Hand-over after the visit to the switchgear builder.

They build substations for 35 kV networks and need the breaker that goes in their metal-clad cubicle: an indoor, withdrawable, three-pole vacuum circuit breaker on a truck that rolls on the floor. Expect 300 a year. Works cost should stay near 9,000 euros.

**Ratings:** 40.5 kV, 50 Hz, 95 kV for one minute, 185 kV impulse; 1,250 A; 31.5 kA for 4 s, 80 kA peak; 10,000 operations, to IEC 62271-100. No fan, and at most 350 W of heat from the main circuit. Indoors, -25 to +40 °C.

**The cubicle is fixed** (heights from the floor, depths from the truck's front face):
- Fixed contacts are 49 mm across, 300 mm apart, at 1,120 and 1,520 mm. In service their ends lie 1,110 ±5 mm deep. Travel from test to service is 610 mm.
- The truck's earthed front is 1,040 mm wide and ends at 1,695 mm, under the lintel.
- Above 500 mm, two front posts stand 1,105 mm apart; below, the opening is 1,300 mm wide. Each post has locking holes for 14 mm at 590 and 652 mm. The right post also has a slit; anything reaching 45 mm into it bars the earthing switch.
- Shutter levers run at 341 mm, between 525 and 580 mm either side of centre.
- An earth bar, 10 mm thick and 40 mm high, runs along the middle of the floor.
- Control comes by a 58-pin socket: 220 V DC, 6 A breakers.

**Use:** One person moves it between test and service from the front. It must not move while closed, close between positions, or come free of the cubicle outside the test position. After a closing it must be ready to close again within 15 s. With the supply dead, it must still open, and one person must be able to make it ready and close it.

Station hoists lift 500 kg, so that is the limit.

The designer's answer:

**What the cubicle and the ratings ask**

Three load cases size the machine. At 80 kA, neighbouring poles 300 mm apart push each other with 0.87 × 2×10⁻⁷ × 80,000² / 0.3 = 3.7 kN per metre. Moving the truck means pushing six contacts home and opening the shutters; I allow 1,500 N, to be measured. And 350 W over three poles at 1,250 A allows 75 µΩ a pole. I aim for 65 µΩ, which gives 305 W.

**Mechanism under the poles**

The lower contacts are 1,120 mm up, so there is a metre of free height below them. I put the mechanism there, in a steel case 780 mm wide and 470 mm deep, with the poles on its deck at 675 mm. The alternative is a mechanism in front of the poles. A 470 mm case, 300 mm of air to live metal and a 230 mm pole use 1,000 mm, and the arms' tips end at about 1,130. Of the 130 mm left, the sprung contact takes 84, so 46 mm remain, too little for an insulated arm.

The poles stand at a depth of 370 mm, between axles at 135 and 585 mm. At the 500 kg limit, with only two wheels touching, each carries 2.45 kN. On a 20 × 39 mm bush that is 3 MPa, so plain bronze bushes will do and ball bearings would be wasted.

**Insulating poles at 300 mm pitch**

Bare interrupters 130 mm across would leave 170 mm of air, and 185 kV wants roughly 300. So each interrupter hangs in a cast epoxy housing with a cap and shrouds over the arms. Housings are 104 to 124 mm apart and caps 100 mm, with resin on both sides of that air.

The housing is also a flue: air enters through the deck and leaves round the upper arms. A silicone liner with twelve sheds lengthens the creepage from lower terminal to deck to about 830 mm, or 20 mm/kV; the pull rod inside has 750 mm, or 18.5. Epoxy needs moulds, which 900 poles a year can pay for.

**Current path**

The contacts are copper-chromium discs 78 mm across with a 22 mm gap. Slotted copper cups behind them make an axial field that keeps the arc diffuse. The arm is copper tube 50/38 mm: 829 mm², 1.5 A/mm². The flexible link, 600 mm², runs at 2.1 A/mm². At every bolted joint at least one face is silvered. The upper terminal is aluminium, since there is room for a large section and copper would cost and weigh more.

Each arm ends in a tulip of 24 sprung fingers. An M16 tie rod pulls the arm onto its terminal with 50 kN, which keeps the root joint shut up to 50,000 × 8,180 / 829 = 490 N m. The sideways force and the 3.2 kN/m between upper and lower arms add to 4.9 kN/m. Over 0.65 m, held at the tulip, that gives about 260 N m.

**Energy that survives a dead supply**

A magnetic actuator has few parts, but nobody can close it by hand once its supply has gone. I choose springs. Two closing springs go from 645 to 3,230 N over 56 mm: 2 × 1,938 N × 0.056 m = 217 J. Closing loads three contact springs (2,100 to 3,300 N over 7.5 mm) and two opening springs (620 to 1,080 N over 29.5 mm), together 111 J, or 118 J at the top of the cam. The rest covers friction and moving mass.

A bought gear motor charges them. At 3,000 rpm through 7:1, 15:1 and 5:1 the cam shaft turns 34° a second, so 188° takes 5.5 s. A hand crank drives the worm through a freewheel and needs at most 39 turns.

**Cam, prop and half-shaft**

A cam lifts a lever on the main shaft, and a prop then holds that lever. Closed, the springs put about 900 N m on the shaft; at 140 mm the prop carries 6.4 kN. A half-shaft holds the prop's tail, so a small coil or a finger can release it.

A collapsing link would let a trip act at any point of the stroke, but adds pivots that wear. I leave it out. The price is that a trip given during closing waits until the cam has run clear.

Cam, prop and latches are hardened. Four identical levers drive the three poles and the buffer, so one set of fixtures serves 1,200 pieces a year.

**Moving the truck**

Nobody can push 1,500 N steadily. A beam locks into the posts with four pins, and a Tr 32 × 8 screw drives the truck in, away from it: 1,500 N × 14 mm × 0.25 = 5 N m on the crank, 76 turns, self-locking.

Someone will crank against a stop. With a well-greased thread, 20 N m makes 7.3 kN. The beam is a folded 4 mm channel; at the bored section this bends it to about 265 MPa, so it is S355. Lock and end stops are sized for 20 N m too, so the crank, which isn't in the model yet, must slip there.

**One knob for the interlocks**

The knob turns only with the contacts open, the pins home and the tongue slid out. Turning it frees the screw, draws a plate from a notch in the guide bar, holds the trip shaft tripped and blocks the close latch. The bar has notches only at the two ends of travel, so the knob cannot return in between. A drum on the knob's rod bars the pins and the tongue whenever the knob is turned or the truck has left the test position. The tongue reaches 52 mm past the beam's end.

**Making 300 a year**

Case, shield, cover and beam are laser cut and folded, with no press tools; that suits the volume and the cost aim. The case is welded, then powder coated. Wheels are sand cast. Tulip fingers, 43,200 a year, are stamped. Interrupter parts are mostly spun, turned or sintered, and brazed in a vacuum furnace. Motor, coils, buffer, bearings, switches and counter are bought.

**Order of assembly**

Weld and coat the case, then fit the running gear. Build the mechanism between its two cheeks on the bench, with its wires, slide it in and shim it to the ribs. The motor follows by the path a spare would take. Then come the poles, one by one; the links' upper pins and the opening springs; caps and arms; interlock, beam and screw; wiring; and last the shield and cover.

**Check against the brief**

- 95 kV and 185 kV: to be tested. This is the weakest point. The air between housings is short, the liner's bond must be free of voids, and the wall inside the pole gives only about 300 mm across the open contacts. Isolation comes from withdrawing the truck, which leaves about 590 mm. Bare tulips are 214 mm apart and rely on spouts in the cubicle, which the buyer has still to confirm. Before release the field in the air between the poles must be worked out; if it is too high, barriers must go there.
- 1,250 A and 350 W: not shown yet. Arms and links run at 1.5 to 2.1 A/mm², but 305 W is an aim: the joints' resistances have to be added up, and the temperature rise tested without a fan at up to +40 °C.
- 31.5 kA and 80 kA: the arm roots hold by calculation, and 4 s warm the flexible link by about 70 K; making, breaking and contact force to be tested.
- 10,000 operations: to be tested to IEC 62271-100, once the fatigue of the closing springs' hooks is worked out.
- Fixed contacts: pitch and heights match, but depth is missed at one end of the tolerance. Tulip tips are at 1,130 mm, so the contact enters 15 to 25 mm. The fingers bear about 15 mm behind their tips, so at the least entry they catch only its edge. They must grow by some 5 mm.
- Travel: met, 610 mm between stops.
- Front: met, 1,040 mm wide, top at 1,695 mm.
- Posts, earthing switch, shutters, earth bar: met. The beam is 1,100 mm long, its pins stand out 25 mm, the tongue enters its slit by at least 47 mm, rollers span 517 to 587 mm at 341 mm, and sprung jaws grip the bar. The slit's height isn't given; the buyer must check it against the tongue's 576 to 598 mm.
- Control supply: met; 58-pin plug, about 1 A a circuit. The coils take DC only.
- One-person racking: 5 N m, to be confirmed with real shutters.
- Interlocks: met by the layout between test and service. Missed in one case: in the test position the pins can be drawn with the breaker closed, so it can be rolled out closed. Before release, a stop that has still to be designed must bar both pairs of pins unless the contacts are open.
- Ready in 15 s: met by calculation, 5.5 s at rated speed; perhaps 8 s under load.
- Dead supply: met with the buttons and, once it is drawn, a hand crank: 39 turns at 2.7 N m.
- -25 °C: the plastic guides have play for it; buffer and grease to be tested.
- 500 kg: met. I budgeted 380 kg, but the pieces add up to about 433 kg, to be weighed.
- 9,000 euros: not costed; the parts list must be priced before release. Folded sheet, shared levers, the aluminium terminal and bought units serve it.

Three more trade-offs. A trip during closing may act up to an estimated 40 ms after the contacts touch; whether the network's protection allows that is a question for the buyer. And the prop must settle before the roller lands on it, so its dead butyl bumper must never be replaced by springy rubber. Changing the motor is slow, with the truck raised on stands.

design.py (build123d, millimetres) builds the pieces and their assembly, and ends with product, the parts list, where each made piece names the folder of its shop programs. Its other words: bodies: what moves as one, the first standing still; joins: how the copies of a body hold; joints: a tree, each at 0 in the pose drawn; stops: copies that meet at the end of a range; loops: pins that close a linkage; couples: gears, screws, belts and cables; followers: pushed along until they touch; rolls: how it runs on the floor; springs: their two ends; order: each copy with the way it comes from, and how far; show: about six seconds of the product at work; along: threaded on before the wire is fixed; pushed: stays until it is moved on; yearly: how many are made in a year; spec: the ratings, loads, sizes and flows of such a product; drives: what moves each axis; tools: tool points with their payload; unit: two parts of one bought reducer or screw; harnesses: wires and cables with their ends, holds and runs, cut to length; fills: oil, gas, sand, potting or vacuum in a vessel, not drawn; tolerances: datums, sizes and fits that matter, by piece. Part 1 of 8:

FILE: design.py
"""Indoor withdrawable vacuum circuit breaker, 40.5 kV, 1250 A, 31.5 kA, on a floor-rolling truck.

It stands in the test position, open, with its closing springs discharged.
x runs to the right, y from the shield's face to the tulips, z up from the floor.
"""
from functools import cache
from math import acos, asin, atan2, cos, degrees, dist, hypot, pi, radians, sin, sqrt, tan

from build123d import *


def polar(r, angle, centre=(0, 0)):
    return (centre[0] + r * cos(radians(angle)), centre[1] + r * sin(radians(angle)))


def heading(a, b):
    return degrees(atan2(b[1] - a[1], b[0] - a[0]))


def grid(du, dv, centre=(0, 0)):
    return [(centre[0] + i * du / 2, centre[1] + j * dv / 2) for i in (-1, 1) for j in (-1, 1)]


def row(count, pitch):
    return [(k - (count - 1) / 2) * pitch for k in range(count)]


def ring(r, count, start=0, centre=(0, 0)):
    return [polar(r, start + k * 360 / count, centre) for k in range(count)]


SIDES = (-1, 1)  # left, right
CLEAR = {3: 3.4, 4: 4.5, 5: 5.5, 6: 6.6, 8: 9, 10: 11, 12: 13.5, 14: 16, 16: 17.5}
PITCH = {3: 0.5, 4: 0.7, 5: 0.8, 6: 1, 8: 1.25, 10: 1.5, 12: 1.75, 14: 2, 16: 2}
TIGHT = 0.02  # a pressed dowel's hole is reamed so much under size
BLIND = {4: 10, 6: 16, 8: 21, 12: 27, 16: 29}  # depth of a blind tapped hole: its screw ends three pitches short of it
RELIEF = 4  # groove in which a thread runs out before a shoulder
LEAD_IN = 0.5  # chamfer at the mouth of a close bore
DRAFT = 0.5  # degrees, on what draws out of cast resin
SHOULDER_L = 5.1  # DIN 923 x 5: a coated 4 mm plate stays free under the head

# ---- Case. Places on its sides are (y, z), on its front and rear (x, z).
CASE_X, WALL_T = 390, 4
INNER_X = CASE_X - WALL_T
CASE_FRONT, CASE_REAR, CASE_BOTTOM = 25, 495, 56
FLOOR_T, REAR_T, DECK_T, RIB_T = 4, 2, 5, 8
FLOOR_Z = CASE_BOTTOM + FLOOR_T
REAR_Y = CASE_REAR - DECK_T - REAR_T
DECK_Z, DECK_FRONT, LIP_Z, REAR_TOP = 675, 172, 538, 550
SHELF_Z, SHELF_REAR = 890, 117
SLOPE_WAY = heading((SHELF_REAR, SHELF_Z), (DECK_FRONT, DECK_Z))
SLOPE_SCREW = polar(62, SLOPE_WAY, (SHELF_REAR, SHELF_Z))
BEAM_NOTCH = (66, 533, 682)  # y of its floor, lower and upper z
ADJUST_WINDOW, ADJUST_X, ADJUST_Z = (150, 74), 295, 593
ACCESS_D, ACCESS_AT, GLAND_AT, GLAND_PITCH = 46, (205, 207), (237, 466), 58
EYES = [(168, 573), (442, 573)]
STAY_BOLTS = [(52, 834), (89, 766), (52, 702)]
REST_BOLTS = [(91, 657), (91, 559), (50, 487)]
HOLDER_SCREWS = [(100, 444), (100, 394)]
SPARE_HOLES = [(86, 354), (116, 354)]
REAR_SCREWS = [(x, 417 + 17 * k) for x in (-226, 32) for k in (-1, 0, 1)]  # they shut the holes for accessories
INNER_RIB_X, OUTER_RIB_X = 101, 208
SHIM_T = 1  # picked on assembly, shims take up the weldment's errors beside the cheeks and the spring anchors
RIB_BOLTS, RIB_WINDOW = [(450, 110), (450, 260), (450, 410)], (360, 455, 560, 640, 25)
CROSS_Y, CROSS_T, CROSS_Z = 74, 6, (556, 700)
NUT_PLATE_Y, NUT_PLATE_T = 320, 20
LUG_LEGS, EARTH_Y = (30, 50), 440
EARTH_SCREWS = grid(64, 50, (0, EARTH_Y))  # x, y

# ---- Running gear
WHEEL_D, WHEEL_W, WHEEL_X, WHEEL_Y, HUB_W = 170, 28, 415, (135, 585), 39
AXLE_Z, AXLE_HEAD, WHEEL_BORE = WHEEL_D / 2, 30, 26
CARRIER_W, CARRIER_T, CARRIER_Y, CARRIER_Z = 60, 5, (45, 755), (68, 180)
CARRIER_X = CASE_X + CARRIER_W / 2
CARRIER_BOLTS = [(293, 87), (453, 87)]
RAIL_X, RAIL_T, RAIL_W, RAIL_Y, RAIL_Z = 447, 4, 53, (15, 688), (285, 335)
RAIL_BOLTS = [(140, 303), (454, 303)]
RAIL_SCREWS = [(32, 640), (32, 664)]  # in its flange: from the web, y
ROLLER_AT, ROLLER_D, ROLLER_L, ROLLER_TIP = (713, 341), 28, 70, 592
ROLLER_X = ROLLER_TIP - 5 - ROLLER_L
ROLLER_SEAT = ROLLER_X - RAIL_X - RAIL_T
ROLLER_GROOVE = (ROLLER_SEAT + ROLLER_L + 0.2, ROLLER_SEAT + ROLLER_L + 1.55)
STRUT_Y, STRUT_W, STRUT_T, STRUT_SCREWS = 590, 40, 5, (618, 646)

# ---- Shield and cover
PANEL_T, PANEL_DEPTH = 2, 24
SHIELD_W, SHIELD_Z = 1040, (685, 1695)
SHIELD_MID = sum(SHIELD_Z) / 2
SCREW_X, POST_MID, SHIELD_SCREW_STEP = 406, 1196, 428
SHIELD_SCREWS = [(s * SCREW_X, POST_MID + k * SHIELD_SCREW_STEP) for s in SIDES for k in (-1, 0, 1)]
POST_LEG, POST_T, POST_L, POST_HOLES, POST_SCREW_Y = 35, 4, 920, (86, 224, 386), 24
POST_SCREWS = [(POST_SCREW_Y, POST_MID + v) for v in (-POST_HOLES[2], -POST_HOLES[0], POST_HOLES[1])]
STAY_T, REST_T = 4, 6
WINDOW_X, WINDOW_Z = 212, 1517
WINDOW_FRAME, WINDOW_CUT, WINDOW_PANE, GASKET_W = (280, 151, 36), (260, 131, 26), (250, 121, 21), 24
PANE_T, GASKET_SQUEEZE = 3, 0.35  # on each lip
GRIP_X, GRIP_Z, GRIP_FRAME, GRIP_CUP, GRIP_SCREWS, BAIL_PIVOT = 321, 1053, (85, 132), (63, 111), (73, 120), 21
RATING_Z, RATING_PLATE, RATING_RIVETS = 1332, (113, 78), (103, 68)
COVER_W, COVER_Z = 880, (48, 528)
COVER_MID = sum(COVER_Z) / 2
COVER_SCREWS = [(s * SCREW_X, z) for s in SIDES for z in (236, 414)]
CONTROL_PLATE, CONTROL_Z, PORT_D = (286, 345), 240, 45
BUTTON_Z, TRIP_X, CLOSE_X = 208, -82, 64
SPRING_WINDOW, POSITION_WINDOW, COUNTER_WINDOW = (-9, 223), (58, 279), (-96, 170)
LABEL_T, INSTRUCTION_X = 1, 10

# ---- Racking beam
BEAM_L, BEAM_DEPTH, BEAM_T, BEAM_Z = 1100, 60, 4, (540, 675)
BEAM_MID, BEAM_END = sum(BEAM_Z) / 2, BEAM_L / 2
RACK_TRAVEL = 610
LEAD_X, LEAD_Z, LEAD_D, LEAD, THREAD_Y, THREAD_TURNS = -146, 636, 32, 8, 300, 86
BAR_Z, BAR_SIDE, BAR_END, BAR_PLAY = 574, 16, 1017, 0.5
TRAVEL_PIN_Y = NUT_PLATE_Y + NUT_PLATE_T + RACK_TRAVEL + 4
BLOCK_SIZE, BLOCK_T, BOSS_D, BOSS_H = (80, 112), 10, 72, 30
CAP_SCREWS = ring(29, 3, 90, (LEAD_X, LEAD_Z))
BLOCK_SCREWS = [(LEAD_X + s * 29, 584) for s in SIDES]
BLOCK_REAR_SCREWS = [(LEAD_X + s * 17, LEAD_Z + 24) for s in SIDES]
RACK_BEARING, BLOCK_BORE = (47, 14), 40  # outside and width of a 6204
NUT_FLANGE, NUT_FLANGE_T, NUT_D, NUT_L, NUT_SCREWS, NUT_BORE = 62, 12, 44, 48, 46, 25
THREAD_DEPTH, THREAD_PLAY, NUT_ROOT_D = LEAD / 2 + 0.5, 0.1, LEAD_D + 0.6
CRANK_SQUARE, CRANK_Y, COLLAR_PIN_Y = 14, (-BOSS_H - 34, -BOSS_H - 18), -BOSS_H - 12
END_SCREW_X, END_SCREW_Z, BRACKET_X, BRACKET_Z = 515, (559, 656), 218, (573, 636)
END_HOLE_D, END_HOLE_PITCH, END_HOLE_Y = 4, (30, 112), 38  # in the corners of each end plate
TENON_Y, TENON_PLAY, TENON_BAND = (26, 42), 0.35, 0.22  # of the end plates, in notches of the beam's flanges
TAIL_Z = sum(BRACKET_Z) / 2
LOCK_Y, LOCK_Z, LOCK_D, LOCK_OUT, LOCK_ROOT, LOCK_TRAVEL = 30, (590, 652), 14, 25, 490, 27
SLIDE_T, SLIDE_X, BRACKET_WEB = 6, 258, 198
LOCK_BORE, PIN_SLEEVE_D, PIN_SLEEVE_L = LOCK_D + 0.3, 20, 20
HANDLE_X, HANDLE_SPAN, HANDLE_Z, HANDLE_D = 317, 96, 588, 10
HANDLE_LEG, HANDLE_REACH, HANDLE_CRANK, HANDLE_R, HANDLE_THREAD = 42, 36, 25, 15, 14
TONGUE_PINS, TONGUE_Z, TONGUE_TRAVEL = (471, 492), 569, 52
KNOB_X, KNOB_Z, KNOB_D, KNOB_TURN, ROD_SIDE, ROD_Y = 135, 634, 54, 30, 10, (2, 1002)
KNURL_D, KNURL_Z, BROACH_PILOT = 24.05, (3, 38), 10.5
PLATE_ARM, LINK_ARM, LOCK_PLATE_T = 30, 35, 4  # interlock lever
BOLT_ARM, BOLT_D, BOLT_L, BOLT_BITE, BOLT_PIN_D, BOLT_LEVER_T, BOLT_GUIDE_T = 25, 10, 68, 8.5, 6, 10, 15  # lock of the lead screw
PLATE_STROKE, LINK_STROKE, BOLT_STROKE = (arm * sin(radians(KNOB_TURN)) for arm in (PLATE_ARM, LINK_ARM, BOLT_ARM))
BOLT_TIP, BOLT_LEVER_Y = LEAD_X + LEAD_D / 2 - BOLT_BITE, BEAM_T + 0.2 + BOLT_LEVER_T
KNOB_PIN_Y, BOLT_Y, KNOB_CLIP_Y = BOLT_LEVER_Y - BOLT_LEVER_T / 2, BOLT_LEVER_Y + 0.2 + LOCK_PLATE_T / 2, BOLT_LEVER_Y + 0.2 + LOCK_PLATE_T
GATE_W, GATE_L, GATES = 8, 12, [CROSS_Y - LOCK_PLATE_T / 2 + y for y in (0, RACK_TRAVEL)]  # slots in the guide bar
LINK_X = KNOB_X - LINK_ARM
# Both lock slides and the tongue carry a feeler that ends just short of the lock drum on the knob's rod
DRUM_D, DRUM_Y, DRUM_NOSE, DRUM_STROKE, HUB_END = 64, (32, 52), CROSS_Y - 12, 10, 22
FEELER_Y, FEELER_W, FEELER_T, FEELER_OFFSET, FEELER_TIP, FEELER_GUIDE_X = 46, 10, 5, 20, 28, 90
LOCK_FEELER_Z, TONGUE_FEELER_Z = KNOB_Z - FEELER_OFFSET, KNOB_Z + FEELER_OFFSET
LOCK_FOOT, TONGUE_FOOT = (262, 300), (402, 424)
DRUM_GATE_W, DRUM_GATE_Y, DRUM_PIN_D, DRUM_PIN_Y = FEELER_T + 2, FEELER_Y - FEELER_W / 2 - 2.5, 4, DRUM_NOSE - 3
DRUM_STOP_Y = DRUM_PIN_Y - DRUM_PIN_D / 2 - DRUM_STROKE
PLATE_GUIDES, LINK_GUIDES = [(-90, BAR_Z), (55, BAR_Z)], [(LINK_X, 568), (LINK_X, 610)]
PLATE_POST, TEST_SWITCH_AT, SERVICE_SWITCH_AT = (45, 625), (-50, 673), (LEAD_X - 20, BAR_Z)

# ---- Poles
POLE_PITCH, POLE_Y = 300, 370
POLES = (-POLE_PITCH, 0, POLE_PITCH)
POLE_BODY, POLE_BULGE, POLE_WALL, BOSS_BLEND = (150, 230, 25), 176, 12, 8
POLE_COLLAR, COLLAR_Z, CAP_Z, HOUSING_TOP = (196, 256, 22), 1412, (1445, 1600), 1475
POLE_CAP, CAP_WALL = (200, 260, 20), 5
SEAL_H, SEAL_SQUEEZE = 20, 0.9  # the cap's seal, on each side
RIB_HEIGHTS = [770 + 15 * k for k in range(10)] + [1334 + 12 * k for k in range(3)]
LINER_T, INNER_SHEDS, INNER_SHED_T, INNER_SHED_DEPTH = 2.5, [795 + 22 * k for k in range(12)], 5, 20  # in the bore, under the lower terminal
POLE_BOLTS = grid(112, 192)
INSERT_D, INSERT_L = 18, 34
ARM_Z = (1120, 1520)
ARM_ROOT = POLE_Y + POLE_BODY[1] / 2 - POLE_WALL
ARM_D, ARM_BORE, ARM_END, SLEEVE_D, SLEEVE_START = 50, 38, 1040, 55, 497
ARM_SEAT_D, ARM_SEAT, NOSE_BORE = ARM_D + 0.2, 3, 16.5  # a recess centres the arm's root, the tie rod its tulip
SHROUD_D, SHROUD_BORE, SHROUD_Y, PORT_BORE, SPIGOT_L = 112, 106, (544, 685), 98, 16
TULIP_Y, TULIP_L, TULIP_BORE, FINGERS, FINGER_T = 1046, 84, 49, 24, 4
FINGER_SEAT, GARTER_R, GARTER_D, GARTERS = 31, 40, 6, (5, 13, 71, 79)
NOSE_L, DISC_T, DISC_GAP, FINGER_FOLLOW = 28, 3, 12, 1.5
STUB_Y, STUB_Z, STUB_D, BRACE_BOLTS, BRACE_FOOT, BRACE_BACK = 160, 1095, 55, (52, 88), 16, 20
BLOCK_BOLTS = [(s * 18, ARM_Z[0] - 34) for s in SIDES]  # x, z

# ---- Interrupter and pole drive
GAP, CONTACT_Z, CONTACT_D, CONTACT_T, FIELD_CUP_H, STEM_D, STEM_COLLAR_D = 22, 1340, 78, 5, 26, 36, 40
CERAMIC_D, CERAMIC_BORE, CERAMIC_L, CERAMIC_Z, CENTRE_RING_T = 130, 114, 120, 1203, 6
END_CAP_H, SHELL_T = 16, 1.5
BOTTLE_Z = (CERAMIC_Z - END_CAP_H, CERAMIC_Z + 2 * CERAMIC_L + CENTRE_RING_T + END_CAP_H)
JACKET_T, JACKET_HOLE, JACKET_RIB_D, JACKET_RIBS, JACKET_PITCH = 4, 90, 148, 12, 20
EDGE_R, HEAD_EDGE_R = 3, 4  # on live metal in air
BELLOWS_Z, BELLOWS_L, END_SHIELD_Z = BOTTLE_Z[0] + SHELL_T, 85, 1415
STEM_Z = (1084, CONTACT_Z - GAP - CONTACT_T - FIELD_CUP_H)
TERMINAL_Z, TERMINAL_T, TERMINAL_BLOCK, GUIDE_D = 1160, 15, (60, 25, 90), 44
KEY_Z = (TERMINAL_Z + TERMINAL_T + BOTTLE_Z[0]) / 2
GUIDE_PIN_D, GUIDE_STUD_AT, GUIDE_STUD_L = 5, (-29, 0), 8
COLD_PLAY = 0.3  # a plastic guide still runs free at -25 C
CLAMP_Z, CLAMP_H, BRAID_T, BRAID_W = 1086, 30, 10, 60
BRAID_BOLTS = [(s * 16, -35) for s in SIDES]
TERMINAL_BOLTS = [(s * 18, ARM_ROOT - POLE_Y - TERMINAL_BLOCK[1] / 2) for s in SIDES]
CUP_Z, CUP_D, CUP_BORE, CUP_FLOOR, CONTACT_SPRING_L, SHOE_T, LID_T, LID_THREAD, WIPE_ROOM = 590, 64, 52, 22, 106, 10, 14, 56, 10
SHOE_Z = CUP_Z + CUP_FLOOR + CONTACT_SPRING_L
PULL_ROD_Z = SHOE_Z + SHOE_T + LID_T + WIPE_ROOM
ROD_INSERT_D, ROD_INSERT_L, ROD_GROOVES, ROD_GROOVE_DEPTH, CUP_DRILL, SHOE_FLATS = 30, 55, 3, 2.5, 50, 21
STEM_INSERT_D, STEM_INSERT_L, STEM_THREAD, ROD_THREAD = 22, 36, 32, 23
POLE_LINK_L, POLE_LINK_T, BUSH_D, BUSH_SCREW_Y = 200, 5, 74, 44
ARC_SHIELD_D, CLAMP_SCREW_Y, UPPER_TOP, CAP_FIXINGS, CAP_WELL = 108, 27, 1555, [(-20, 56), (20, 56)], 17
FIN_TOP, FIELD_SLOT, FIELD_SLOT_W, KEYWAY_W = 55, [(-20, 10.5), (20, FIELD_CUP_H + 2)], 4, 5.1
FIELD_SLOTS, STEM_SPIGOT = 6, (20, 6)
KEYWAY_Z = (KEY_Z - STEM_Z[0] - GAP - 5, KEY_Z - STEM_Z[0] + 2)

# ---- Spring mechanism. Places are (y, z); angles count from +y toward +z.
CHEEK_X, CHEEK_T, CHEEK_FRONT, BEARING_D = 110, 10, 51, 62
BACKSTOP_BORE, BACKSTOP_D, BACKSTOP_W = 35, 72, 17
BEARING_SEAT, BACKSTOP_SEAT = BEARING_D - 0.01, BACKSTOP_D - 0.024  # within K7; and the middle of N6, since the one-way bearing holds by its fit
CHEEK_OUT, BEARING_X = CHEEK_X + CHEEK_T, CHEEK_X - 3
WORM_Z, MODULE, PINION_TEETH, GEAR_TEETH, WORM_RATIO, PLANET_RATIO = 102, 2, 18, 90, 15, 7
PINION_AT = (230, WORM_Z + 40)
WORM_FACE = PINION_AT[0] - 50
CAM_AT = (PINION_AT[0], PINION_AT[1] + MODULE * (PINION_TEETH + GEAR_TEETH) / 2)
MAIN_AT, PROP_AT, FLAG_AT = (295, 348), (200, 205), (120, 275)
PADDLE_ARM, RELEASE_Y, RELEASE_D, RELEASE_JOURNAL, PUSH = 30, 125, 16, 11.95, 8
TRIP_AT, CLOSE_AT = (RELEASE_Y, BUTTON_Z - PADDLE_ARM), (RELEASE_Y, BUTTON_Z + PADDLE_ARM)
PADDLE_SEAT, PADDLE_T, PADDLE_W, PADDLE_X, PADDLE_SCREWS = 6, 3, 50, (-63, 46), 34
PADDLE_Y, PADDLE_FLAT = RELEASE_Y - PADDLE_SEAT - PADDLE_T, PADDLE_W + 1
COIL_X, COIL_SIDE, COIL_SCREWS, COUNTER_SCREWS = (-48, 31), 36, 24, 30
COIL_TURNS = (-90, 180)  # the trip coil's tabs look up; the close coil's look left, out from under the flags
COIL_FIXINGS = [c for x, turn in zip(COIL_X, COIL_TURNS) for c in ring(COIL_SCREWS / 2, 2, -turn, (x, BUTTON_Z))]
TIES = [(88, 345), (405, 415), (400, 190)]
FRONT_T, FRONT_SCREW_Z, FOOT_Y, BASE_Z, BASE_T, BASE_SCREW_Y = 3, (90, 135, 215), 90, 70, 6, (190, 270)
GEARBOX_FEET = grid(56, 70)
MOTOR_SCREWS = [(x, PINION_AT[0] + v) for x, v in GEARBOX_FEET]  # x, y
BASE_SCREWS = [(s * (CHEEK_X + CHEEK_T / 2), y) for s in SIDES for y in BASE_SCREW_Y]  # x, y
# Unscrewed through the floor, the motor sinks out of mesh, and comes out forward under the trip shaft and through a gate in the front plate.
MOTOR_DROP, MOTOR_GATE, FRONT_Z, KEY_HOLE_D = BASE_Z - FLOOR_Z - 0.5, (-42, 74, 172), (78, 228), 16
BRIDGE_SCREWS = [(x, WORM_Z + v) for x in (MOTOR_GATE[0] - 8, MOTOR_GATE[1] + 8) for v in (-14, 14)]  # x, z
HAND_SHAFT_D, FREEWHEEL, STEADY_T, STEADY_SCREWS = 22, (10, 14, 22), 6, ring(24, 2)  # the freewheel's bore, outside and length
STEADY_Y = CHEEK_FRONT - 2 * FRONT_T
HAND_CLIPS = (STEADY_Y - STEADY_T - 1.7, STEADY_Y + 0.5)  # y, before and behind the steady
SWING, CLOSED = 23.2, 22.7  # main shaft: at the top of the cam, and resting on the prop, which has 1.2 of room to rise in
OPEN = -SWING / 2
LEVER_ARM, LEVER_T, LEVER_END, LEVER_TAIL, BUFFER_LEVER_X = 75, 17, 18, 14, 90
LEVER_PIN, TAIL_PIN = polar(LEVER_ARM, OPEN, MAIN_AT), polar(-LEVER_ARM, OPEN, MAIN_AT)
CAM_ARM, LATCH_ARM, FOLLOWER_R, FOLLOWER_W, DRIVE_HUB, DRIVE_ARM = 100, 140, 17.5, 19, (-105, -28), (-82, -60)
MAIN_D, MAIN_HALF, CAM_SHAFT_D, UNIT_BOLTS = 35, 330, 30, 130
MAIN_JOURNAL, CAM_JOURNAL, BACKSTOP_JOURNAL = MAIN_D - 0.02, CAM_SHAFT_D + 0.015, BACKSTOP_BORE + 0.02  # g6, since the main shaft only rocks; m5; n6
HUB_BORE, CARRIER_BORE = CAM_SHAFT_D + 0.5, BACKSTOP_BORE + 0.5  # cam and pawl carrier pass clear over the bearing seats
HUB_SEAT, CARRIER_SEAT = HUB_BORE - 0.01, CARRIER_BORE - 0.01
CAM_COLLAR_D, GEAR_BUSH = 40, (36, 42)
GEAR_JOURNAL = GEAR_BUSH[0] - 0.05
CAM_X, CAM_T, ECCENTRIC_X, GEAR_X, GEAR_T, RATCHET_T, CARRIER_DISC = -58, 16, -2, 44, 16, 20, (81, 93)
CAM_HUB_D, CAM_HUB_L, CAM_HUB_ROOT, KEYWAY_ROOT = 46, 20, 1, 0.5
CHARGE, CAM_RISE, CAM_LET_DOWN, CAM_DROP = 188, (189, 308), 314, 342  # cam shaft angles from the discharged position
CAM_PLAY = 0.5  # under the roller when the breaker is open, so that the stop takes the opening blow
# Cam shaft angle, and the main shaft's turn for each degree of it. The contacts touch at 242; from there on the slope falls as the springs' torque does,
# so that they overcome the load even from rest. The last ramp sets the latch roller down on the prop at 0.27 m/s.
CAM_SLOPES = [(CAM_RISE[0], 0), (198, 0.4), (208, 0.43), (220, 0.35), (242, 0.16), (248, 0.125), (280, 0.091), (300, 0.062), (CAM_RISE[1], 0),
              (CAM_LET_DOWN, 0), (CAM_LET_DOWN + 4, -0.03), (CAM_DROP + 1, -0.03)]
CRANK_R, CRANK_X, CRANK_T, SPRING_X, SPRING_WAY, ANCHOR_REACH = 28, 123, 25, 190, 118, 300
BACKSTOP_X = CRANK_X - BACKSTOP_W
ANCHOR_AT, CRANK_PIN = polar(ANCHOR_REACH, SPRING_WAY, CAM_AT), polar(CRANK_R, SPRING_WAY, CAM_AT)
OPENING_ANCHOR, ANCHOR_SIDE, CRANK_GROOVE_D, STUD_GROOVE_D, STUD_REACH = (197, 612), 16, 26, 12, 31
SHEAVE_D, SHEAVE_BORE, SHEAVE_W, SHEAVE_COVE = 32, 20, 16, 11
SHEAVE_X = SPRING_X - SHEAVE_W / 2
SHEAVE_CLIP_X = SHEAVE_X + SHEAVE_W + 0.1
ANCHOR_X, OPENING_X, OPENING_WAY = OUTER_RIB_X + RIB_T + SHIM_T, POLE_PITCH + STUD_REACH, heading(TAIL_PIN, OPENING_ANCHOR)
TENSIONER_EYE = polar(-35, OPENING_WAY, OPENING_ANCHOR)
# Extension springs: outside diameter, wire, and the fitted length between the middles of the hooks' wire
CLOSING_SPRING_D, CLOSING_WIRE, CLOSING_SPRING_L = 73, 10.5, 249  # both give 215 J; contact and opening springs take 118 to the top of the cam
OPENING_SPRING_D, OPENING_WIRE = 42, 6
OPENING_SPRING_L = dist(TAIL_PIN, TENSIONER_EYE) + (STUD_GROOVE_D + OPENING_WIRE) / 2 - 0.3
LATCH_SPRING_D, LATCH_WIRE, LATCH_SPRING_L = 10, 1.2, 50
PAWL_SPRING_D, PAWL_WIRE, PAWL_SPRING_L = 7, 0.8, 35
PROP_SPRING_D, PROP_WIRE, PROP_SPRING_L = 14, 2, 106  # it keeps the prop on the latch roller's heels
RELEASE_WIRE = 1  # lighter than a latch spring, so that the coils trip at 65% of their voltage, and close at 85%
HOOK_ANGLE = 245
NECK_PINS = {4: (2.4, 1.4, 4.1), 5: (2.8, 1.6, 5.08), 8: (5, 2, 8.08), 12: (8.2, 3, 12.08)}  # DIN 1469: the neck's diameter and width, and the size over the ridges
POST_D, HOOK_PIN_D, SMALL_PIN_D, POST_EYE, POST_EYE_D, TRIP_PIN_D, TRIP_EAR = 5, 4, 2, 20, 2.5, 6, 25
STOP_AT = polar(LEVER_TAIL + 12, 92, TAIL_PIN)
BUFFER_Z, BUFFER_STROKE, BUFFER_BLOCK_Z = LEVER_PIN[1] - LEVER_END, 13, 267
BUFFER_SCREWS = grid(38, 18, (LEVER_PIN[0], BUFFER_BLOCK_Z))
RATCHET_TEETH, RATCHET_R, RATCHET_ROOT, PAWL_R, PAWL_ANGLE, PAWL_REACH, PAWL_T = 12, (37, 42), 2.1, 55, 108.5, 43, 10
PAWL_AT, KICK_AT = polar(PAWL_R, PAWL_ANGLE, CAM_AT), polar(75, 330, CAM_AT)
PAWL_EAR, PAWL_SPRING_WAY, PAWL_BORE, PAWL_SEAT = (10.5, 52), PAWL_ANGLE - 111, 11, 10
PAWL_PIN = polar(PAWL_EAR[0], PAWL_EAR[1] + PAWL_ANGLE - 90, PAWL_AT)
PAWL_HOOK = polar(-(SMALL_PIN_D + PAWL_WIRE) / 2, PAWL_SPRING_WAY, PAWL_PIN)
PAWL_POST = polar(PAWL_SPRING_L - (NECK_PINS[POST_D][0] + PAWL_WIRE) / 2, PAWL_SPRING_WAY, PAWL_HOOK)
RATCHET_SCREWS, RATCHET_DOWELS = [polar(29.5, a) for a in (60, 120, 240, 300)], ring(29.5, 2)
# The close latch stands on the tangent to the path of its roller.
HOLD_R, LATCH_T = 55, 10
HOLD_ROLLER_R, HOLD_STUD_D, HOLD_STUD_PITCH = 11, 10, 1  # KRV22: it stops the flywheels at the end of each charge
HOLD_ANGLE = heading(CAM_AT, CLOSE_AT) - degrees(acos(HOLD_R / dist(CAM_AT, CLOSE_AT)))
LATCH_WAY = heading(CLOSE_AT, polar(HOLD_R, HOLD_ANGLE, CAM_AT))
LATCH_L = dist(CLOSE_AT, polar(HOLD_R, HOLD_ANGLE, CAM_AT)) - HOLD_ROLLER_R
EAR_R, LATCH_EAR, PROP_EAR, PROP_PIN_D = 6, 23, (57, 212), 8
# Open, the prop lies under the latch roller, and its tail keeps the half-shaft turned.
LATCH_OPEN, LATCH_SHUT = (polar(LATCH_ARM, OPEN - 90 + a, MAIN_AT) for a in (0, CLOSED))
PROP_LEAN, PROP_OVER = 2, 0.3  # as it meets its bumper, its tail stands 0.4 clear of the half-shaft
PROP_FACE = heading(PROP_AT, LATCH_SHUT) + PROP_LEAN
PROP_TOUCH = polar(-FOLLOWER_R, PROP_FACE, LATCH_SHUT)
PROP_CORNER = polar(3, PROP_FACE + 90, PROP_TOUCH)
PROP_SWING = heading(PROP_AT, PROP_CORNER) - heading(PROP_AT, LATCH_OPEN) + degrees(asin(FOLLOWER_R / dist(PROP_AT, LATCH_OPEN)))
PROP_X, PROP_T, PROP_BORE, PROP_TAIL, PROP_HEEL = -101, 12, 18, dist(PROP_AT, TRIP_AT) - 0.4, 224
PROP_SHANK, PROP_SPACER_L = 13, CHEEK_X + PROP_X - 0.1
BUMPER_D = 24  # thick, dead rubber: the prop stays on it while the half-shaft turns home
PROP_STOP = polar(BUMPER_D / 2, PROP_HEEL + PROP_OVER + 90, polar(62, PROP_HEEL + PROP_OVER, PROP_AT))
TRIP_BITE, RELEASE_TURN, TRIP_PIN_WAY, CLOSE_PIN_WAY = 16, 16.5, 188, 172
TRIP_NOTCH = heading(TRIP_AT, PROP_AT) + TRIP_BITE
TRIP_HELD = TRIP_BITE - degrees(acos(PROP_TAIL / dist(PROP_AT, TRIP_AT)))
# Upper ends of the springs that hang from prop, close latch and trip shaft
PROP_PIN, LATCH_PIN = polar(PROP_EAR[0], PROP_EAR[1] - PROP_SWING, PROP_AT), polar(LATCH_EAR, 0, CLOSE_AT)
PROP_HOOK, LATCH_HOOK = (polar((NECK_PINS[d][0] + wire) / 2, 90, pin) for pin, d, wire in ((PROP_PIN, PROP_PIN_D, PROP_WIRE), (LATCH_PIN, HOOK_PIN_D, RELEASE_WIRE)))
TRIP_SPRING_WAY = TRIP_PIN_WAY - TRIP_HELD + 90
TRIP_EAR_AT = polar(TRIP_EAR, TRIP_PIN_WAY - TRIP_HELD, TRIP_AT)
TRIP_HOOK = polar(-(SMALL_PIN_D + RELEASE_WIRE) / 2, TRIP_SPRING_WAY, TRIP_EAR_AT)
POST_HOOK, RELEASE_HOOK = ((NECK_PINS[POST_D][0] + wire) / 2 for wire in (LATCH_WIRE, RELEASE_WIRE))  # from a post's axis to the wire in its neck
LATCH_POST = polar(LATCH_SPRING_L - RELEASE_HOOK, -90, LATCH_HOOK)
PROP_POST = polar(PROP_SPRING_L - (NECK_PINS[PROP_PIN_D][0] + PROP_WIRE) / 2, -90, PROP_HOOK)
TRIP_POST = polar(LATCH_SPRING_L - RELEASE_HOOK, TRIP_SPRING_WAY, TRIP_HOOK)
CROSS_POST, FLAG_POST = polar(LATCH_SPRING_L - 2 * POST_HOOK, 180, PLATE_POST), polar(8, 90, TIES[0])
FLAG_HOOK = polar(POST_EYE + LATCH_SPRING_L - 0.3, -90, FLAG_POST)
FLAG_T, FLAG_Y, FLAG_HUB_L, SPRING_FLAG_X, POSITION_FLAG_X, ECCENTRIC_R, THROW = 2.5, 16, 15.8, 14, 32.5, 28, 44
ECCENTRIC_NOSE, ECCENTRIC_LAG = 12, 5  # its lobe is so narrow that the charge flag stays down through the cam shaft's overrun
SHORT_LINK_L, SHORT_LINK_T, AUX_ARM, AUX_WAY, AUX_X, AUX_SCREWS = 48, 4, 22, 43, -25, 36
FLAG_PIN, AUX_PIN = (TAIL_PIN[0], TAIL_PIN[1] - SHORT_LINK_L), (TAIL_PIN[0], TAIL_PIN[1] + SHORT_LINK_L)
AUX_AT = polar(-AUX_ARM, AUX_WAY, AUX_PIN)
AUX_LINK_X, FLAG_LINK_X = -13, POSITION_FLAG_X - 0.1 - SHORT_LINK_T
AUX_CRANK_T, AUX_SQUARE = 6, 6
AUX_CRANK_X = AUX_LINK_X - 0.1 - AUX_CRANK_T
AUX_SHAFT_END = CHEEK_X + AUX_CRANK_X + AUX_CRANK_T - 0.5  # it stops short, so that its screw clamps the crank
# The close lockout's heel is an arc about its pivot, so the close shaft's pin can't push it aside.
LOCKOUT_X, LOCKOUT_PIN_WAY, LOCKOUT_ARM, LOCKOUT_TURN = POSITION_FLAG_X + FLAG_T + 1.5, 40, 50, 17
LOCKOUT_HEEL = dist(CLOSE_AT, FLAG_AT) * sin(radians(heading(CLOSE_AT, FLAG_AT) - LOCKOUT_PIN_WAY)) - TRIP_PIN_D / 2 - 0.5
LOCKOUT_SCREW = polar(LOCKOUT_ARM, heading(FLAG_AT, FLAG_PIN), FLAG_AT)
FLAG_CLIPS = (SPRING_FLAG_X - FLAG_HUB_L - 1.4, POSITION_FLAG_X + FLAG_T + 0.1, LOCKOUT_X + FLAG_T + FLAG_HUB_L + 0.1)
TAIL_CLIPS = (AUX_LINK_X - 1.2, FLAG_LINK_X + SHORT_LINK_T + 0.1)
HUB_R, DRIVE_END_R, LEVER_HUB = 28, 16, (-27, 15)
FLYWHEEL_R, RIM_R, CRANK_BOSS_R, CRANK_WEB, CRANK_RELIEF, LOBE_R, LOBE_RISE = 95, 67, 42, 4, 1, 10, 3
RIM_HOLES = ring((FLYWHEEL_R + RIM_R) / 2, 4, 45)  # for the mill's clamping screws, and for a puller
CRANK_SEAT, CRANK_LOCK_D, CRANK_LOCK_L, CRANK_LOCK_Z = 18, 5, 20, 12  # a spring pin through the boss keeps the overhung crank pin from walking out
LINK_OUT = LEVER_T / 2 + 0.2 + POLE_LINK_T
KEY_WAY = SPRING_WAY + 180
# Keys: x, length. The cam takes 110 N m, the pawl carrier 125 on two keys, each crank 65: their flanks bear 75 to 145 MPa.
# Each lever has two keys, which count as one and a half: a pole lever takes 320 N m at 135 MPa, the drive lever 900 at 175.
KEY_PAIR = (0, 180)
CAM_KEY, CARRIER_KEY = (CAM_X + (CAM_T - CAM_HUB_L) / 2, 32), ((CARRIER_DISC[0] + BACKSTOP_X) / 2, 22)
CRANK_KEYS = [(s * (CRANK_X + CRANK_T - 10.1), 20) for s in SIDES]
CAM_KEYS = sorted([CAM_KEY, *[(x, long + 8.2) for x, long in CRANK_KEYS]])  # seats; those of the cranks' square-ended keys run out
MAIN_KEYS = [(x + sum(LEVER_HUB) / 2, 40) for x in (*POLES, BUFFER_LEVER_X)] + [(sum(DRIVE_HUB) / 2, 75)]
BUTTON_Y, BUTTON_L, GUIDE_Y, COIL_L = 6, 16, (CHEEK_FRONT - FRONT_T - 4, 78), 50
BUTTON_FLOOR, BUTTON_THREAD, BUTTON_STUD = 3, 10, 5
BUTTON_SPRING_L = GUIDE_Y[0] - BUTTON_Y - BUTTON_L
# Only past dead centre does the right crank's lobe meet the motor's cut-off switch; at full charge it presses it in by 2.
PLUNGER_L, CUTOFF_WAY = 23, 245
CUTOFF_REACH = FLYWHEEL_R + LOBE_RISE + PLUNGER_L - 2
CHARGED_WAY = 2 * (SPRING_WAY + CHARGE) - CUTOFF_WAY  # there the left crank's lobe presses the springs-charged switch
CUTOFF_AT, CHARGED_AT = (polar(CUTOFF_REACH, way, CAM_AT) for way in (CUTOFF_WAY, CHARGED_WAY))
CUTOFF_SCREWS, CHARGED_SCREWS = (ring(12.7, 2, way + 90, polar(CUTOFF_REACH + 15, way, CAM_AT)) for way in (CUTOFF_WAY, CHARGED_WAY))
# A pin in the close shaft presses the latch switch as soon as the close latch begins to lift.
LATCH_SWITCH_X, LATCH_SWITCH_AT = 8.75 - CHEEK_X, (CLOSE_AT[0] - TRIP_PIN_D / 2 - 0.5 - PLUNGER_L, CLOSE_AT[1] + 15)
LATCH_SWITCH_SCREWS = ring(12.7, 2, 90, polar(15, 180, LATCH_SWITCH_AT))
# The knob lockout rocks on the right cheek, its fork on a pin in the buffer lever's tail.
BLOCKER_AT, BLOCKER_X, BLOCKER_T, BLOCKER_LEG, BLOCKER_NOSE, BLOCKER_PIN_L = (87, 322), 99, 4, 58, 9, 26
BLOCKER_TURN = heading(BLOCKER_AT, TAIL_PIN) - heading(BLOCKER_AT, polar(-LEVER_ARM, OPEN + CLOSED, MAIN_AT))
BLOCKER_TIP = (CROSS_Y + 1.5, BLOCKER_AT[1] - BLOCKER_LEG)
BLOCKER_CLIP = (CHEEK_X - BLOCKER_X + 0.15, CHEEK_X - BLOCKER_X + 1.35)  # its groove, from the cheek
# The trip link's lower end runs between the collar of the lockout's pivot and the head of a guide screw in the same cheek
BLOCKER_COLLAR_D, GUIDE_HEAD_D, LINK_PLAY = 2 * (BLOCKER_AT[0] - CROSS_Y), 13, 0.5
LINK_KEEPER = (CROSS_Y - LOCK_PLATE_T - LINK_PLAY - GUIDE_HEAD_D / 2, BLOCKER_AT[1])
# In the last third of the closing stroke, the drive lever's end draws the counter link back by its hook.
COUNTER_AT, COUNTER_ARM, COUNTER_TURN, COUNTER_LEVER_T = (27, COUNTER_WINDOW[1]), 25, 45, 3
COUNTER_LINK_X, COUNTER_LINK_T, COUNTER_LINK_W, COUNTER_SHOULDER = -70, 2.5, 14, 5.5
COUNTER_FACE, COUNTER_EYE = COUNTER_LINK_X - 0.3, polar(COUNTER_ARM, -COUNTER_TURN / 2 - 90, COUNTER_AT)
COUNTER_STROKE = 2 * (COUNTER_AT[0] - COUNTER_EYE[0])
COUNTER_STOP, COUNTER_POST = COUNTER_STROKE + 1.5, (205, COUNTER_EYE[1] - 0.5)
COUNTER_LINK_MID, COUNTER_HOOK = COUNTER_LINK_X + COUNTER_LINK_T / 2, (CHEEK_FRONT - FRONT_T + POST_EYE + LATCH_SPRING_L - 0.2, COUNTER_POST[1] - 15)
LOOM_D, LOOM_HOLES = 28, {-1: (80, 316), 1: (100, 380)}  # for the grommet in each cheek

# ---- Control wiring
PANEL_X, PANEL_Y, PANEL_W, PANEL_H, PANEL_FOOT = -300, 90, 160, 440, 42
PANEL_STUD, PANEL_EAR_W, PANEL_EAR_HOLE, PANEL_SLOT = (62, 427), 30, 8, 3  # an ear ties the panel to the left wall
BOARD_SIZE, BOARD_HOLES, BOARD_T, BOARD_Z = (130, 100), (120, 90), 2, 218
BOARD_BLOCKS, BLOCK_ROW, BLOCK_PITCH = (-39, -3.5, 35), 43, 7.5  # terminal blocks: trip, close and supply above, motor below
MOTOR_BLOCK = BOARD_BLOCKS[2] + 1.5 * BLOCK_PITCH
STRIP_Z, STRIP_WAYS, STRIP_PITCH, STRIP_HALF, STRIP_H, STRIP_ENTRY = 394, 27, 5.2, 24, 47, 20  # terminal strip X1
STRIP_BRIDGES = [(3, 4, -1), (6, 7, -1), (25, 26, -1), (24, 27, 1)]  # the two terminals that each joins, and its shaft

LOOM_Z, INLET_Z, EARTH_STUD = LOOM_HOLES[-1][1], 490, (PANEL_X, 145)  # on the panel: the looms under and over the strip, the motor's earth
TAB_T, TAB_L, TAB_W, TAB_PITCH, COIL_TABS = 0.8, 8, 6.3, 11, 25  # quick-connect tabs of switches and coils
AUX_DECKS, AUX_FACE, AUX_TAB_W = [15 + 14 * k for k in range(5)], 27, 4.8
AUX_TABS = {1: -12, 2: -4, 3: 4, 4: 12}  # heights on each deck: break contact 1-2, make contact 3-4
SWITCH_BACK, SWITCH_COVER, SWITCH_OUTLET = 24, 34, 40  # behind a switch's neck: its base, its terminal cover, its cable's sleeve
MOTOR_GLAND = (-36, 150, 0)  # where the cable leaves, from the output shaft; it passes the front plate's gate
PANEL_SCREWS = [(PANEL_X + s * 50, PANEL_Y - 28) for s in SIDES]  # x, y
LUG_L, LUG_T, LOCK_WASHER_T, BOND_STUD_L, BOND_FLANGE_T = 16, 0.8, 0.6, 10.8, 0.8
LUG_D, MOTOR_LUG_D = 6, 4  # the ring lugs' barrels
PANEL_BONDS, WALL_BONDS, CORE_BOND = [(-280, 865), (280, 430)], [(70, 865), (60, 430)], (150, 480)  # earth studs: on shield and cover, on the walls for each, for the plug's earth wire
CONDUIT_D, ELBOW_REACH, ELBOW_RISE = 32, 48, 44
ELBOW_MOUTH = (-CASE_X - ELBOW_REACH, GLAND_AT[0], GLAND_AT[1] + ELBOW_RISE)
PLUG_TILT, PLUG_H, HOLDER_Z, HOLDER_T = 25, 90, 376, 2
PLUG_Y = 122
PARK_AT, PARK_REACH, PARK_W, PARK_FLOOR = (75, 930), 25, 20, 4  # a clip on the left stay holds the parked lead
PLUG_AT = polar(HOLDER_T / 2, 90 + PLUG_TILT, polar(42, 180 + PLUG_TILT, (-CASE_X - HOLDER_T / 2, HOLDER_Z)))  # x, z
CLIP_D, CLIP_T, CLIP_W, CLIP_REACH, CLIP_TAB_T = 15, 1.5, 12, 16, 2
LEAD_CLIPS = [((GLAND_AT[0], 508), 0), ((168, 532), 90), ((124, 532), 90)]  # place and tab's way: P-clips hold the control cores on the wall, off the opening spring
MOUNT_W, MOUNT_H, MOUNT_T, MOUNT_REACH = 12, 7, 2, 12  # cable tie mounts
# The bundle's size, the wall, the place on it under the bundle, the way the wall looks, and the mount's turn
MOUNTS = {
    "lead": (16, "panel", (-313, PANEL_Y, INLET_Z), "-Y", 180),
    "service": (5.6, "panel", (-250, PANEL_Y, INLET_Z), "-Y", 180),
    "test": (5.6, "panel", (-232, PANEL_Y, INLET_Z), "-Y", 180),
    "trunk 1": (7, "panel", (-327, PANEL_Y, LOOM_Z), "-Y", 90),
    "trunk 2": (11.5, "panel", (-287, PANEL_Y, LOOM_Z), "-Y", 90),
    "trunk 3": (16, "panel", (-232, PANEL_Y, LOOM_Z), "-Y", 90),
    "motor": (6, "panel", (PANEL_X + MOTOR_BLOCK, PANEL_Y, 110), "-Y", 0),
    **{f"floor {k}": (6, "floor", (-175, y, FLOOR_Z), "+Z", 180) for k, y in enumerate((320, 220, 120), 1)},
    "test run": (5.6, "cross plate", (-150, CROSS_Y + CROSS_T, 686), "+Y", 90),
    "test drop": (5.6, "cross plate", (-214, CROSS_Y + CROSS_T, 580), "+Y", 0),
    "service drop": (5.6, "cross plate", (-242, CROSS_Y + CROSS_T, 562), "+Y", 180),
    "service run": (5.6, "rib", (-OUTER_RIB_X, 208, 588), "+X", -90),
    "cut-off 1": (6, "right cheek", (CHEEK_OUT, 104, 315), "+X", 180),
    "cut-off 2": (6, "right cheek", (CHEEK_OUT, 104, 215), "+X", 180),
    "cut-off 3": (6, "right cheek", (CHEEK_OUT, 112, 120), "+X", 180),
    "charged 1": (7, "left cheek", (-CHEEK_OUT, 85, 222), "-X", 0),
    "charged 2": (7, "left cheek", (-CHEEK_OUT, 130, 112), "-X", -90),
    "charged 3": (7, "left cheek", (-CHEEK_OUT, 218, 100), "-X", -90),
    "charged 4": (7, "left cheek", (-CHEEK_OUT, 350, 75), "-X", -90),
    "charged 5": (7, "left cheek", (-CHEEK_OUT, 430, 160), "-X", 180),
    "charged 6": (7, "left cheek", (-CHEEK_OUT, 424, 222), "-X", 0),
}


# ======== Sketches and features

def outline(*corners):
    """A polygon; a corner (u, v, r) is rounded."""
    with BuildSketch() as s:
        Polygon(*[c[:2] for c in corners], align=None)
        for c in corners:
            if len(c) > 2:
                fillet(s.vertices().sort_by_distance((c[0], c[1], 0))[0], c[2])
    return s.sketch


def rect(w, h, r=0, at=(0, 0), turn=0):
    with BuildSketch() as s:
        with Locations(at):
            RectangleRounded(w, h, r, rotation=turn) if r else Rectangle(w, h, rotation=turn)
    return s.sketch


def span(u0, u1, v0, v1, r=0):
    return rect(abs(u1 - u0), abs(v1 - v0), r, ((u0 + u1) / 2, (v0 + v1) / 2))


def discs(d, *centres):
    with BuildSketch() as s:
        with Locations(*(centres or [(0, 0)])):
            Circle(d / 2)
    return s.sketch


def hexagon(flats):
    with BuildSketch() as s:
        RegularPolygon(flats / 2, 6, major_radius=False)
    return s.sketch


def belt(*circles):
    """The outline of a lever: tangents and arcs round circles (u, v, r), taken counter-clockwise."""
    pairs = list(zip(circles, circles[1:] + circles[:1]))
    normals = [heading(a, b) - degrees(acos((a[2] - b[2]) / dist(a[:2], b[:2]))) for a, b in pairs]
    with BuildSketch() as s:
        with BuildLine():
            for (a, b), n, before in zip(pairs, normals, normals[-1:] + normals[:-1]):
                ThreePointArc(polar(a[2], before, a), polar(a[2], before + (n - before) % 360 / 2, a), polar(a[2], n, a))
                Line(polar(a[2], n, a), polar(b[2], n, b))
        make_face()
    return s.sketch


def slot(a, b, width):
    return belt((*a, width / 2), (*b, width / 2))


def blended(r, *shapes):
    """Overlapping outlines as one, with its inside corners rounded."""
    with BuildSketch() as s:
        add(shapes)
        face = s.face()
        inside = lambda v: sum(face.is_inside(c) for c in ring(0.1, 72, 1, (v.X, v.Y))) > 37
        fillet(s.vertices().filter_by(inside), r)
    return s.sketch


def widened(sketch, by):
    with BuildSketch() as s:
        add(sketch)
        offset(amount=by)
    return s.sketch


def folded(t, r, *path):
    """The section of a sheet t thick along its middle line, bent with inside radius r."""
    ways = [heading(a, b) for a, b in zip(path, path[1:])]
    left, right = [], []
    for point, before, after in zip(path, ways[:1] + ways, ways + ways[-1:]):
        bend = (after - before + 180) % 360 - 180
        for side, edge in ((1, left), (-1, right)):
            corner = polar(side * t / 2 / cos(radians(bend / 2)), before + bend / 2 + 90, point)
            edge.append((*corner, r if side * bend > 0 else r + t) if abs(bend) > 0.01 else corner)
    return outline(*right, *left[::-1])


def gear_outline(teeth, backlash=0.1):
    """Involute teeth of 20 degrees; the first points along u."""
    pitch = MODULE * teeth / 2
    base, root, tip = pitch * cos(radians(20)), pitch - 1.25 * MODULE, pitch + MODULE
    involute = lambda r: tan(acos(base / r)) - acos(base / r)
    half = lambda r: degrees((pi * MODULE / 2 - backlash) / 2 / pitch + involute(pitch) - involute(r))
    start = max(base, root)
    radii = [start + (tip - start) * k / 4 for k in range(5)]
    step = 360 / teeth
    with BuildSketch() as s:
        with BuildLine(mode=Mode.PRIVATE) as tooth:
            for side in SIDES:
                Spline(*[polar(r, side * half(r)) for r in radii])
                if root < base:
                    Line(polar(root, side * half(base)), polar(base, side * half(base)))
            ThreePointArc(polar(tip, -half(tip)), (tip, 0), polar(tip, half(tip)))
            ThreePointArc(polar(root, half(start)), polar(root, step / 2), polar(root, step - half(start)))
        make_face([edge.rotate(Axis.Z, k * step) for k in range(teeth) for edge in tooth.edges()])
    return s.sketch


SKETCH_PLANES = {"X": (Plane.YZ, Vector(1, 0, 0)), "Y": (Plane.XZ, Vector(0, 1, 0)), "Z": (Plane.XY, Vector(0, 0, 1))}


def pad(sketch, start, end, along="Z", mode=Mode.ADD):
    """Extrudes between two coordinates. The sketch's (u, v) are (y, z) along X, (x, z) along Y and (x, y) along Z."""
    plane, way = SKETCH_PLANES[along]
    extrude(Pos(way * start) * (plane * sketch), end - start, dir=way, mode=mode)


def pocket(sketch, start, end, along="Z"):
    pad(sketch, start, end, along, Mode.SUBTRACT)


def drill(d, centres, start, end, along="Z"):
    pocket(discs(d, *centres), start, end, along)


def bore(d, start, end):
    pocket(discs(d), start, end)


def drafted(sketch, start, end, mode=Mode.ADD):
    """Extrudes along z, narrowing by the draft."""
    extrude(Plane((0, 0, start), (1, 0, 0), (0, 0, end - start)) * sketch, abs(end - start), taper=DRAFT, mode=mode)


def lathe(*profile, mode=Mode.ADD):
    """Revolves a closed profile of (radius, z) about z."""
    revolve(Plane.XZ * outline(*profile), Axis.Z, mode=mode)


def stepped(start, *steps, hole=0, edge=0.5):
    """A turned piece from z = start: each step is (diameter, z where it ends). Both ends are chamfered."""
    profile, z = [], start
    for d, end in steps:
        profile += [(d / 2, z), (d / 2, end)]
        z = end
    (r0, z0), (r1, z1) = profile[0], profile[-1]
    if edge:
        profile = [(r0 - edge, z0), (r0, z0 + edge), *profile[1:-1], (r1, z1 - edge), (r1 - edge, z1)]
    lathe((hole / 2, z0), *profile, (hole / 2, z1))


def mirrored(piece):
    with BuildPart() as p:
        mirror(piece, about=Plane.YZ)
    return p.part


def shifted(points, origin):
    return [(p[0] - origin[0], p[1] - origin[1]) for p in points]


KEYS = {16: (5, 5, 3), 30: (8, 7, 4), 35: (10, 8, 5)}  # DIN 6885: shaft -> width, height, depth in the shaft


def keyway_reach(d, root=0):
    """From a hub's axis to the floor of its keyway, whose root radius clears the key."""
    _, height, depth = KEYS[d]
    return d / 2 - depth + height + max(root, 0.3)


def keyed_bore(d, start, end, turn=0, root=0):
    reach = keyway_reach(d, root)
    bore(d, start, end)
    pocket(rect(reach, KEYS[d][0], root, polar(reach / 2, turn), turn), start, end)


def lead_ins(d, start, end):
    """Chamfers both mouths of a bore along z."""
    for z, inward in ((start, LEAD_IN), (end, -LEAD_IN)):
        lathe((0, z), (d / 2 + LEAD_IN, z), (d / 2 - LEAD_IN, z + 2 * inward), (0, z + 2 * inward), mode=Mode.SUBTRACT)


def key_seat(d, middle, length, side=1):
    """In a shaft along z, on its +x or -x side."""
    width, _, depth = KEYS[d]
    pocket(slot((0, middle - (length - width) / 2), (0, middle + (length - width) / 2), width), side * (d / 2 - depth), side * d, "X")


# ======== Standard parts

CAP_HEADS = {4: (7, 3), 5: (8.5, 4), 6: (10, 5), 8: (13, 6), 10: (16, 8), 12: (18, 10), 16: (24, 14)}  # across, key
HEX_HEADS = {5: (8, 3.5), 6: (10, 4), 8: (13, 5.3), 10: (16, 6.4), 12: (18, 7.5), 14: (21, 8.8), 16: (24, 10)}  # flats, height
BUTTON_HEADS = {5: (9.5, 2.75, 3), 6: (10.5, 3.3, 4), 8: (14, 4.4, 5)}  # across, height, key
PAN_HEADS = {3: (5.6, 2.4), 4: (8, 3.1), 5: (9.5, 3.7), 6: (12, 4.6)}
NUT_HEIGHTS = {"ISO4032": {5: 4.7, 6: 5.2, 8: 6.8, 10: 8.4, 12: 10.8, 16: 14.8}, "ISO4035": {8: 4, 12: 6, 16: 8}}
WASHERS = {4: (9, 4.3, 0.8), 5: (10, 5.3, 1), 6: (12, 6.4, 1.6), 8: (16, 8.4, 1.6), 10: (20, 10.5, 2), 12: (24, 13, 2.5), 16: (30, 17, 3)}  # ISO 7089
CONICAL_WASHERS = {8: (18, 8.4, 2), 16: (39, 17, 4)}  # DIN 6796, drawn flat
WELD_NUTS = {6: (10, 5), 8: (14, 6.5), 12: (19, 9.5), 14: (22, 11)}  # DIN 928: side, height
CLINCH_NUTS = {4: (7.9, 5.4), 5: (8.7, 6.4)}  # body, shank
E_CLIPS = {6: (12, 0.7), 9: (18.5, 1.1), 12: (23, 1.3)}  # groove -> outside, thickness


@cache
def make_screw(standard, d, length):
    with BuildPart() as p:
        lathe((0, -length), (d / 2 - 0.5, -length), (d / 2, 0.5 - length), (d / 2, 0), (0, 0))
        if standard == "ISO4762":
            across, key = CAP_HEADS[d]
            lathe((0, 0), (across / 2, 0), (across / 2, 0.9 * d), (across / 2 - 0.1 * d, d), (0, d))
            pocket(hexagon(key), 0.45 * d, d)
        elif standard == "ISO4017":
            pad(hexagon(HEX_HEADS[d][0]), 0, HEX_HEADS[d][1])
        elif standard == "ISO7380":
            across, high, key = BUTTON_HEADS[d]
            lathe((0, 0), (across / 2, 0), (across / 2, high, 0.85 * high), (0, high))
            pocket(hexagon(key), 0.35 * high, high)
        elif standard == "ISO7045":
            across, high = PAN_HEADS[d]
            lathe((0, 0), (across / 2, 0), (across / 2, high, 0.55 * high), (0, high))
            for turn in (0, 90):
                pocket(rect(d, 0.2 * d, turn=turn), 0.4 * high, high)
        elif standard == "ISO4026":
            pocket(hexagon(d / 2), -0.5 * d, 0)
    return p.part


@cache
def make_nut(standard, d):
    with BuildPart() as p:
        pad(hexagon(HEX_HEADS[d][0]), 0, NUT_HEIGHTS[standard][d])
        bore(d, 0, NUT_HEIGHTS[standard][d])
    return p.part


@cache
def make_weld_nut(d):
    side, high = WELD_NUTS[d]
    with BuildPart() as p:
        pad(rect(side, side, 1), 0, high)
        bore(d, 0, high)
    return p.part


def make_bond_stud():
    """ISO 13918 PT M5."""
    with BuildPart() as p:
        stepped(0, (6.5, BOND_FLANGE_T), (5, BOND_STUD_L), edge=0)
    return p.part


def make_flange_nut():
    """DIN 6923 M5."""
    with BuildPart() as p:
        pad(discs(11.8), 0, 1)
        pad(hexagon(HEX_HEADS[5][0]), 1, 5)
        bore(5, 0, 5)
    return p.part


def make_clinch_nut(d):
    body, shank = CLINCH_NUTS[d]
    with BuildPart() as p:
        stepped(-0.9, (shank, 0), (body, 2), hole=d, edge=0)
    return p.part
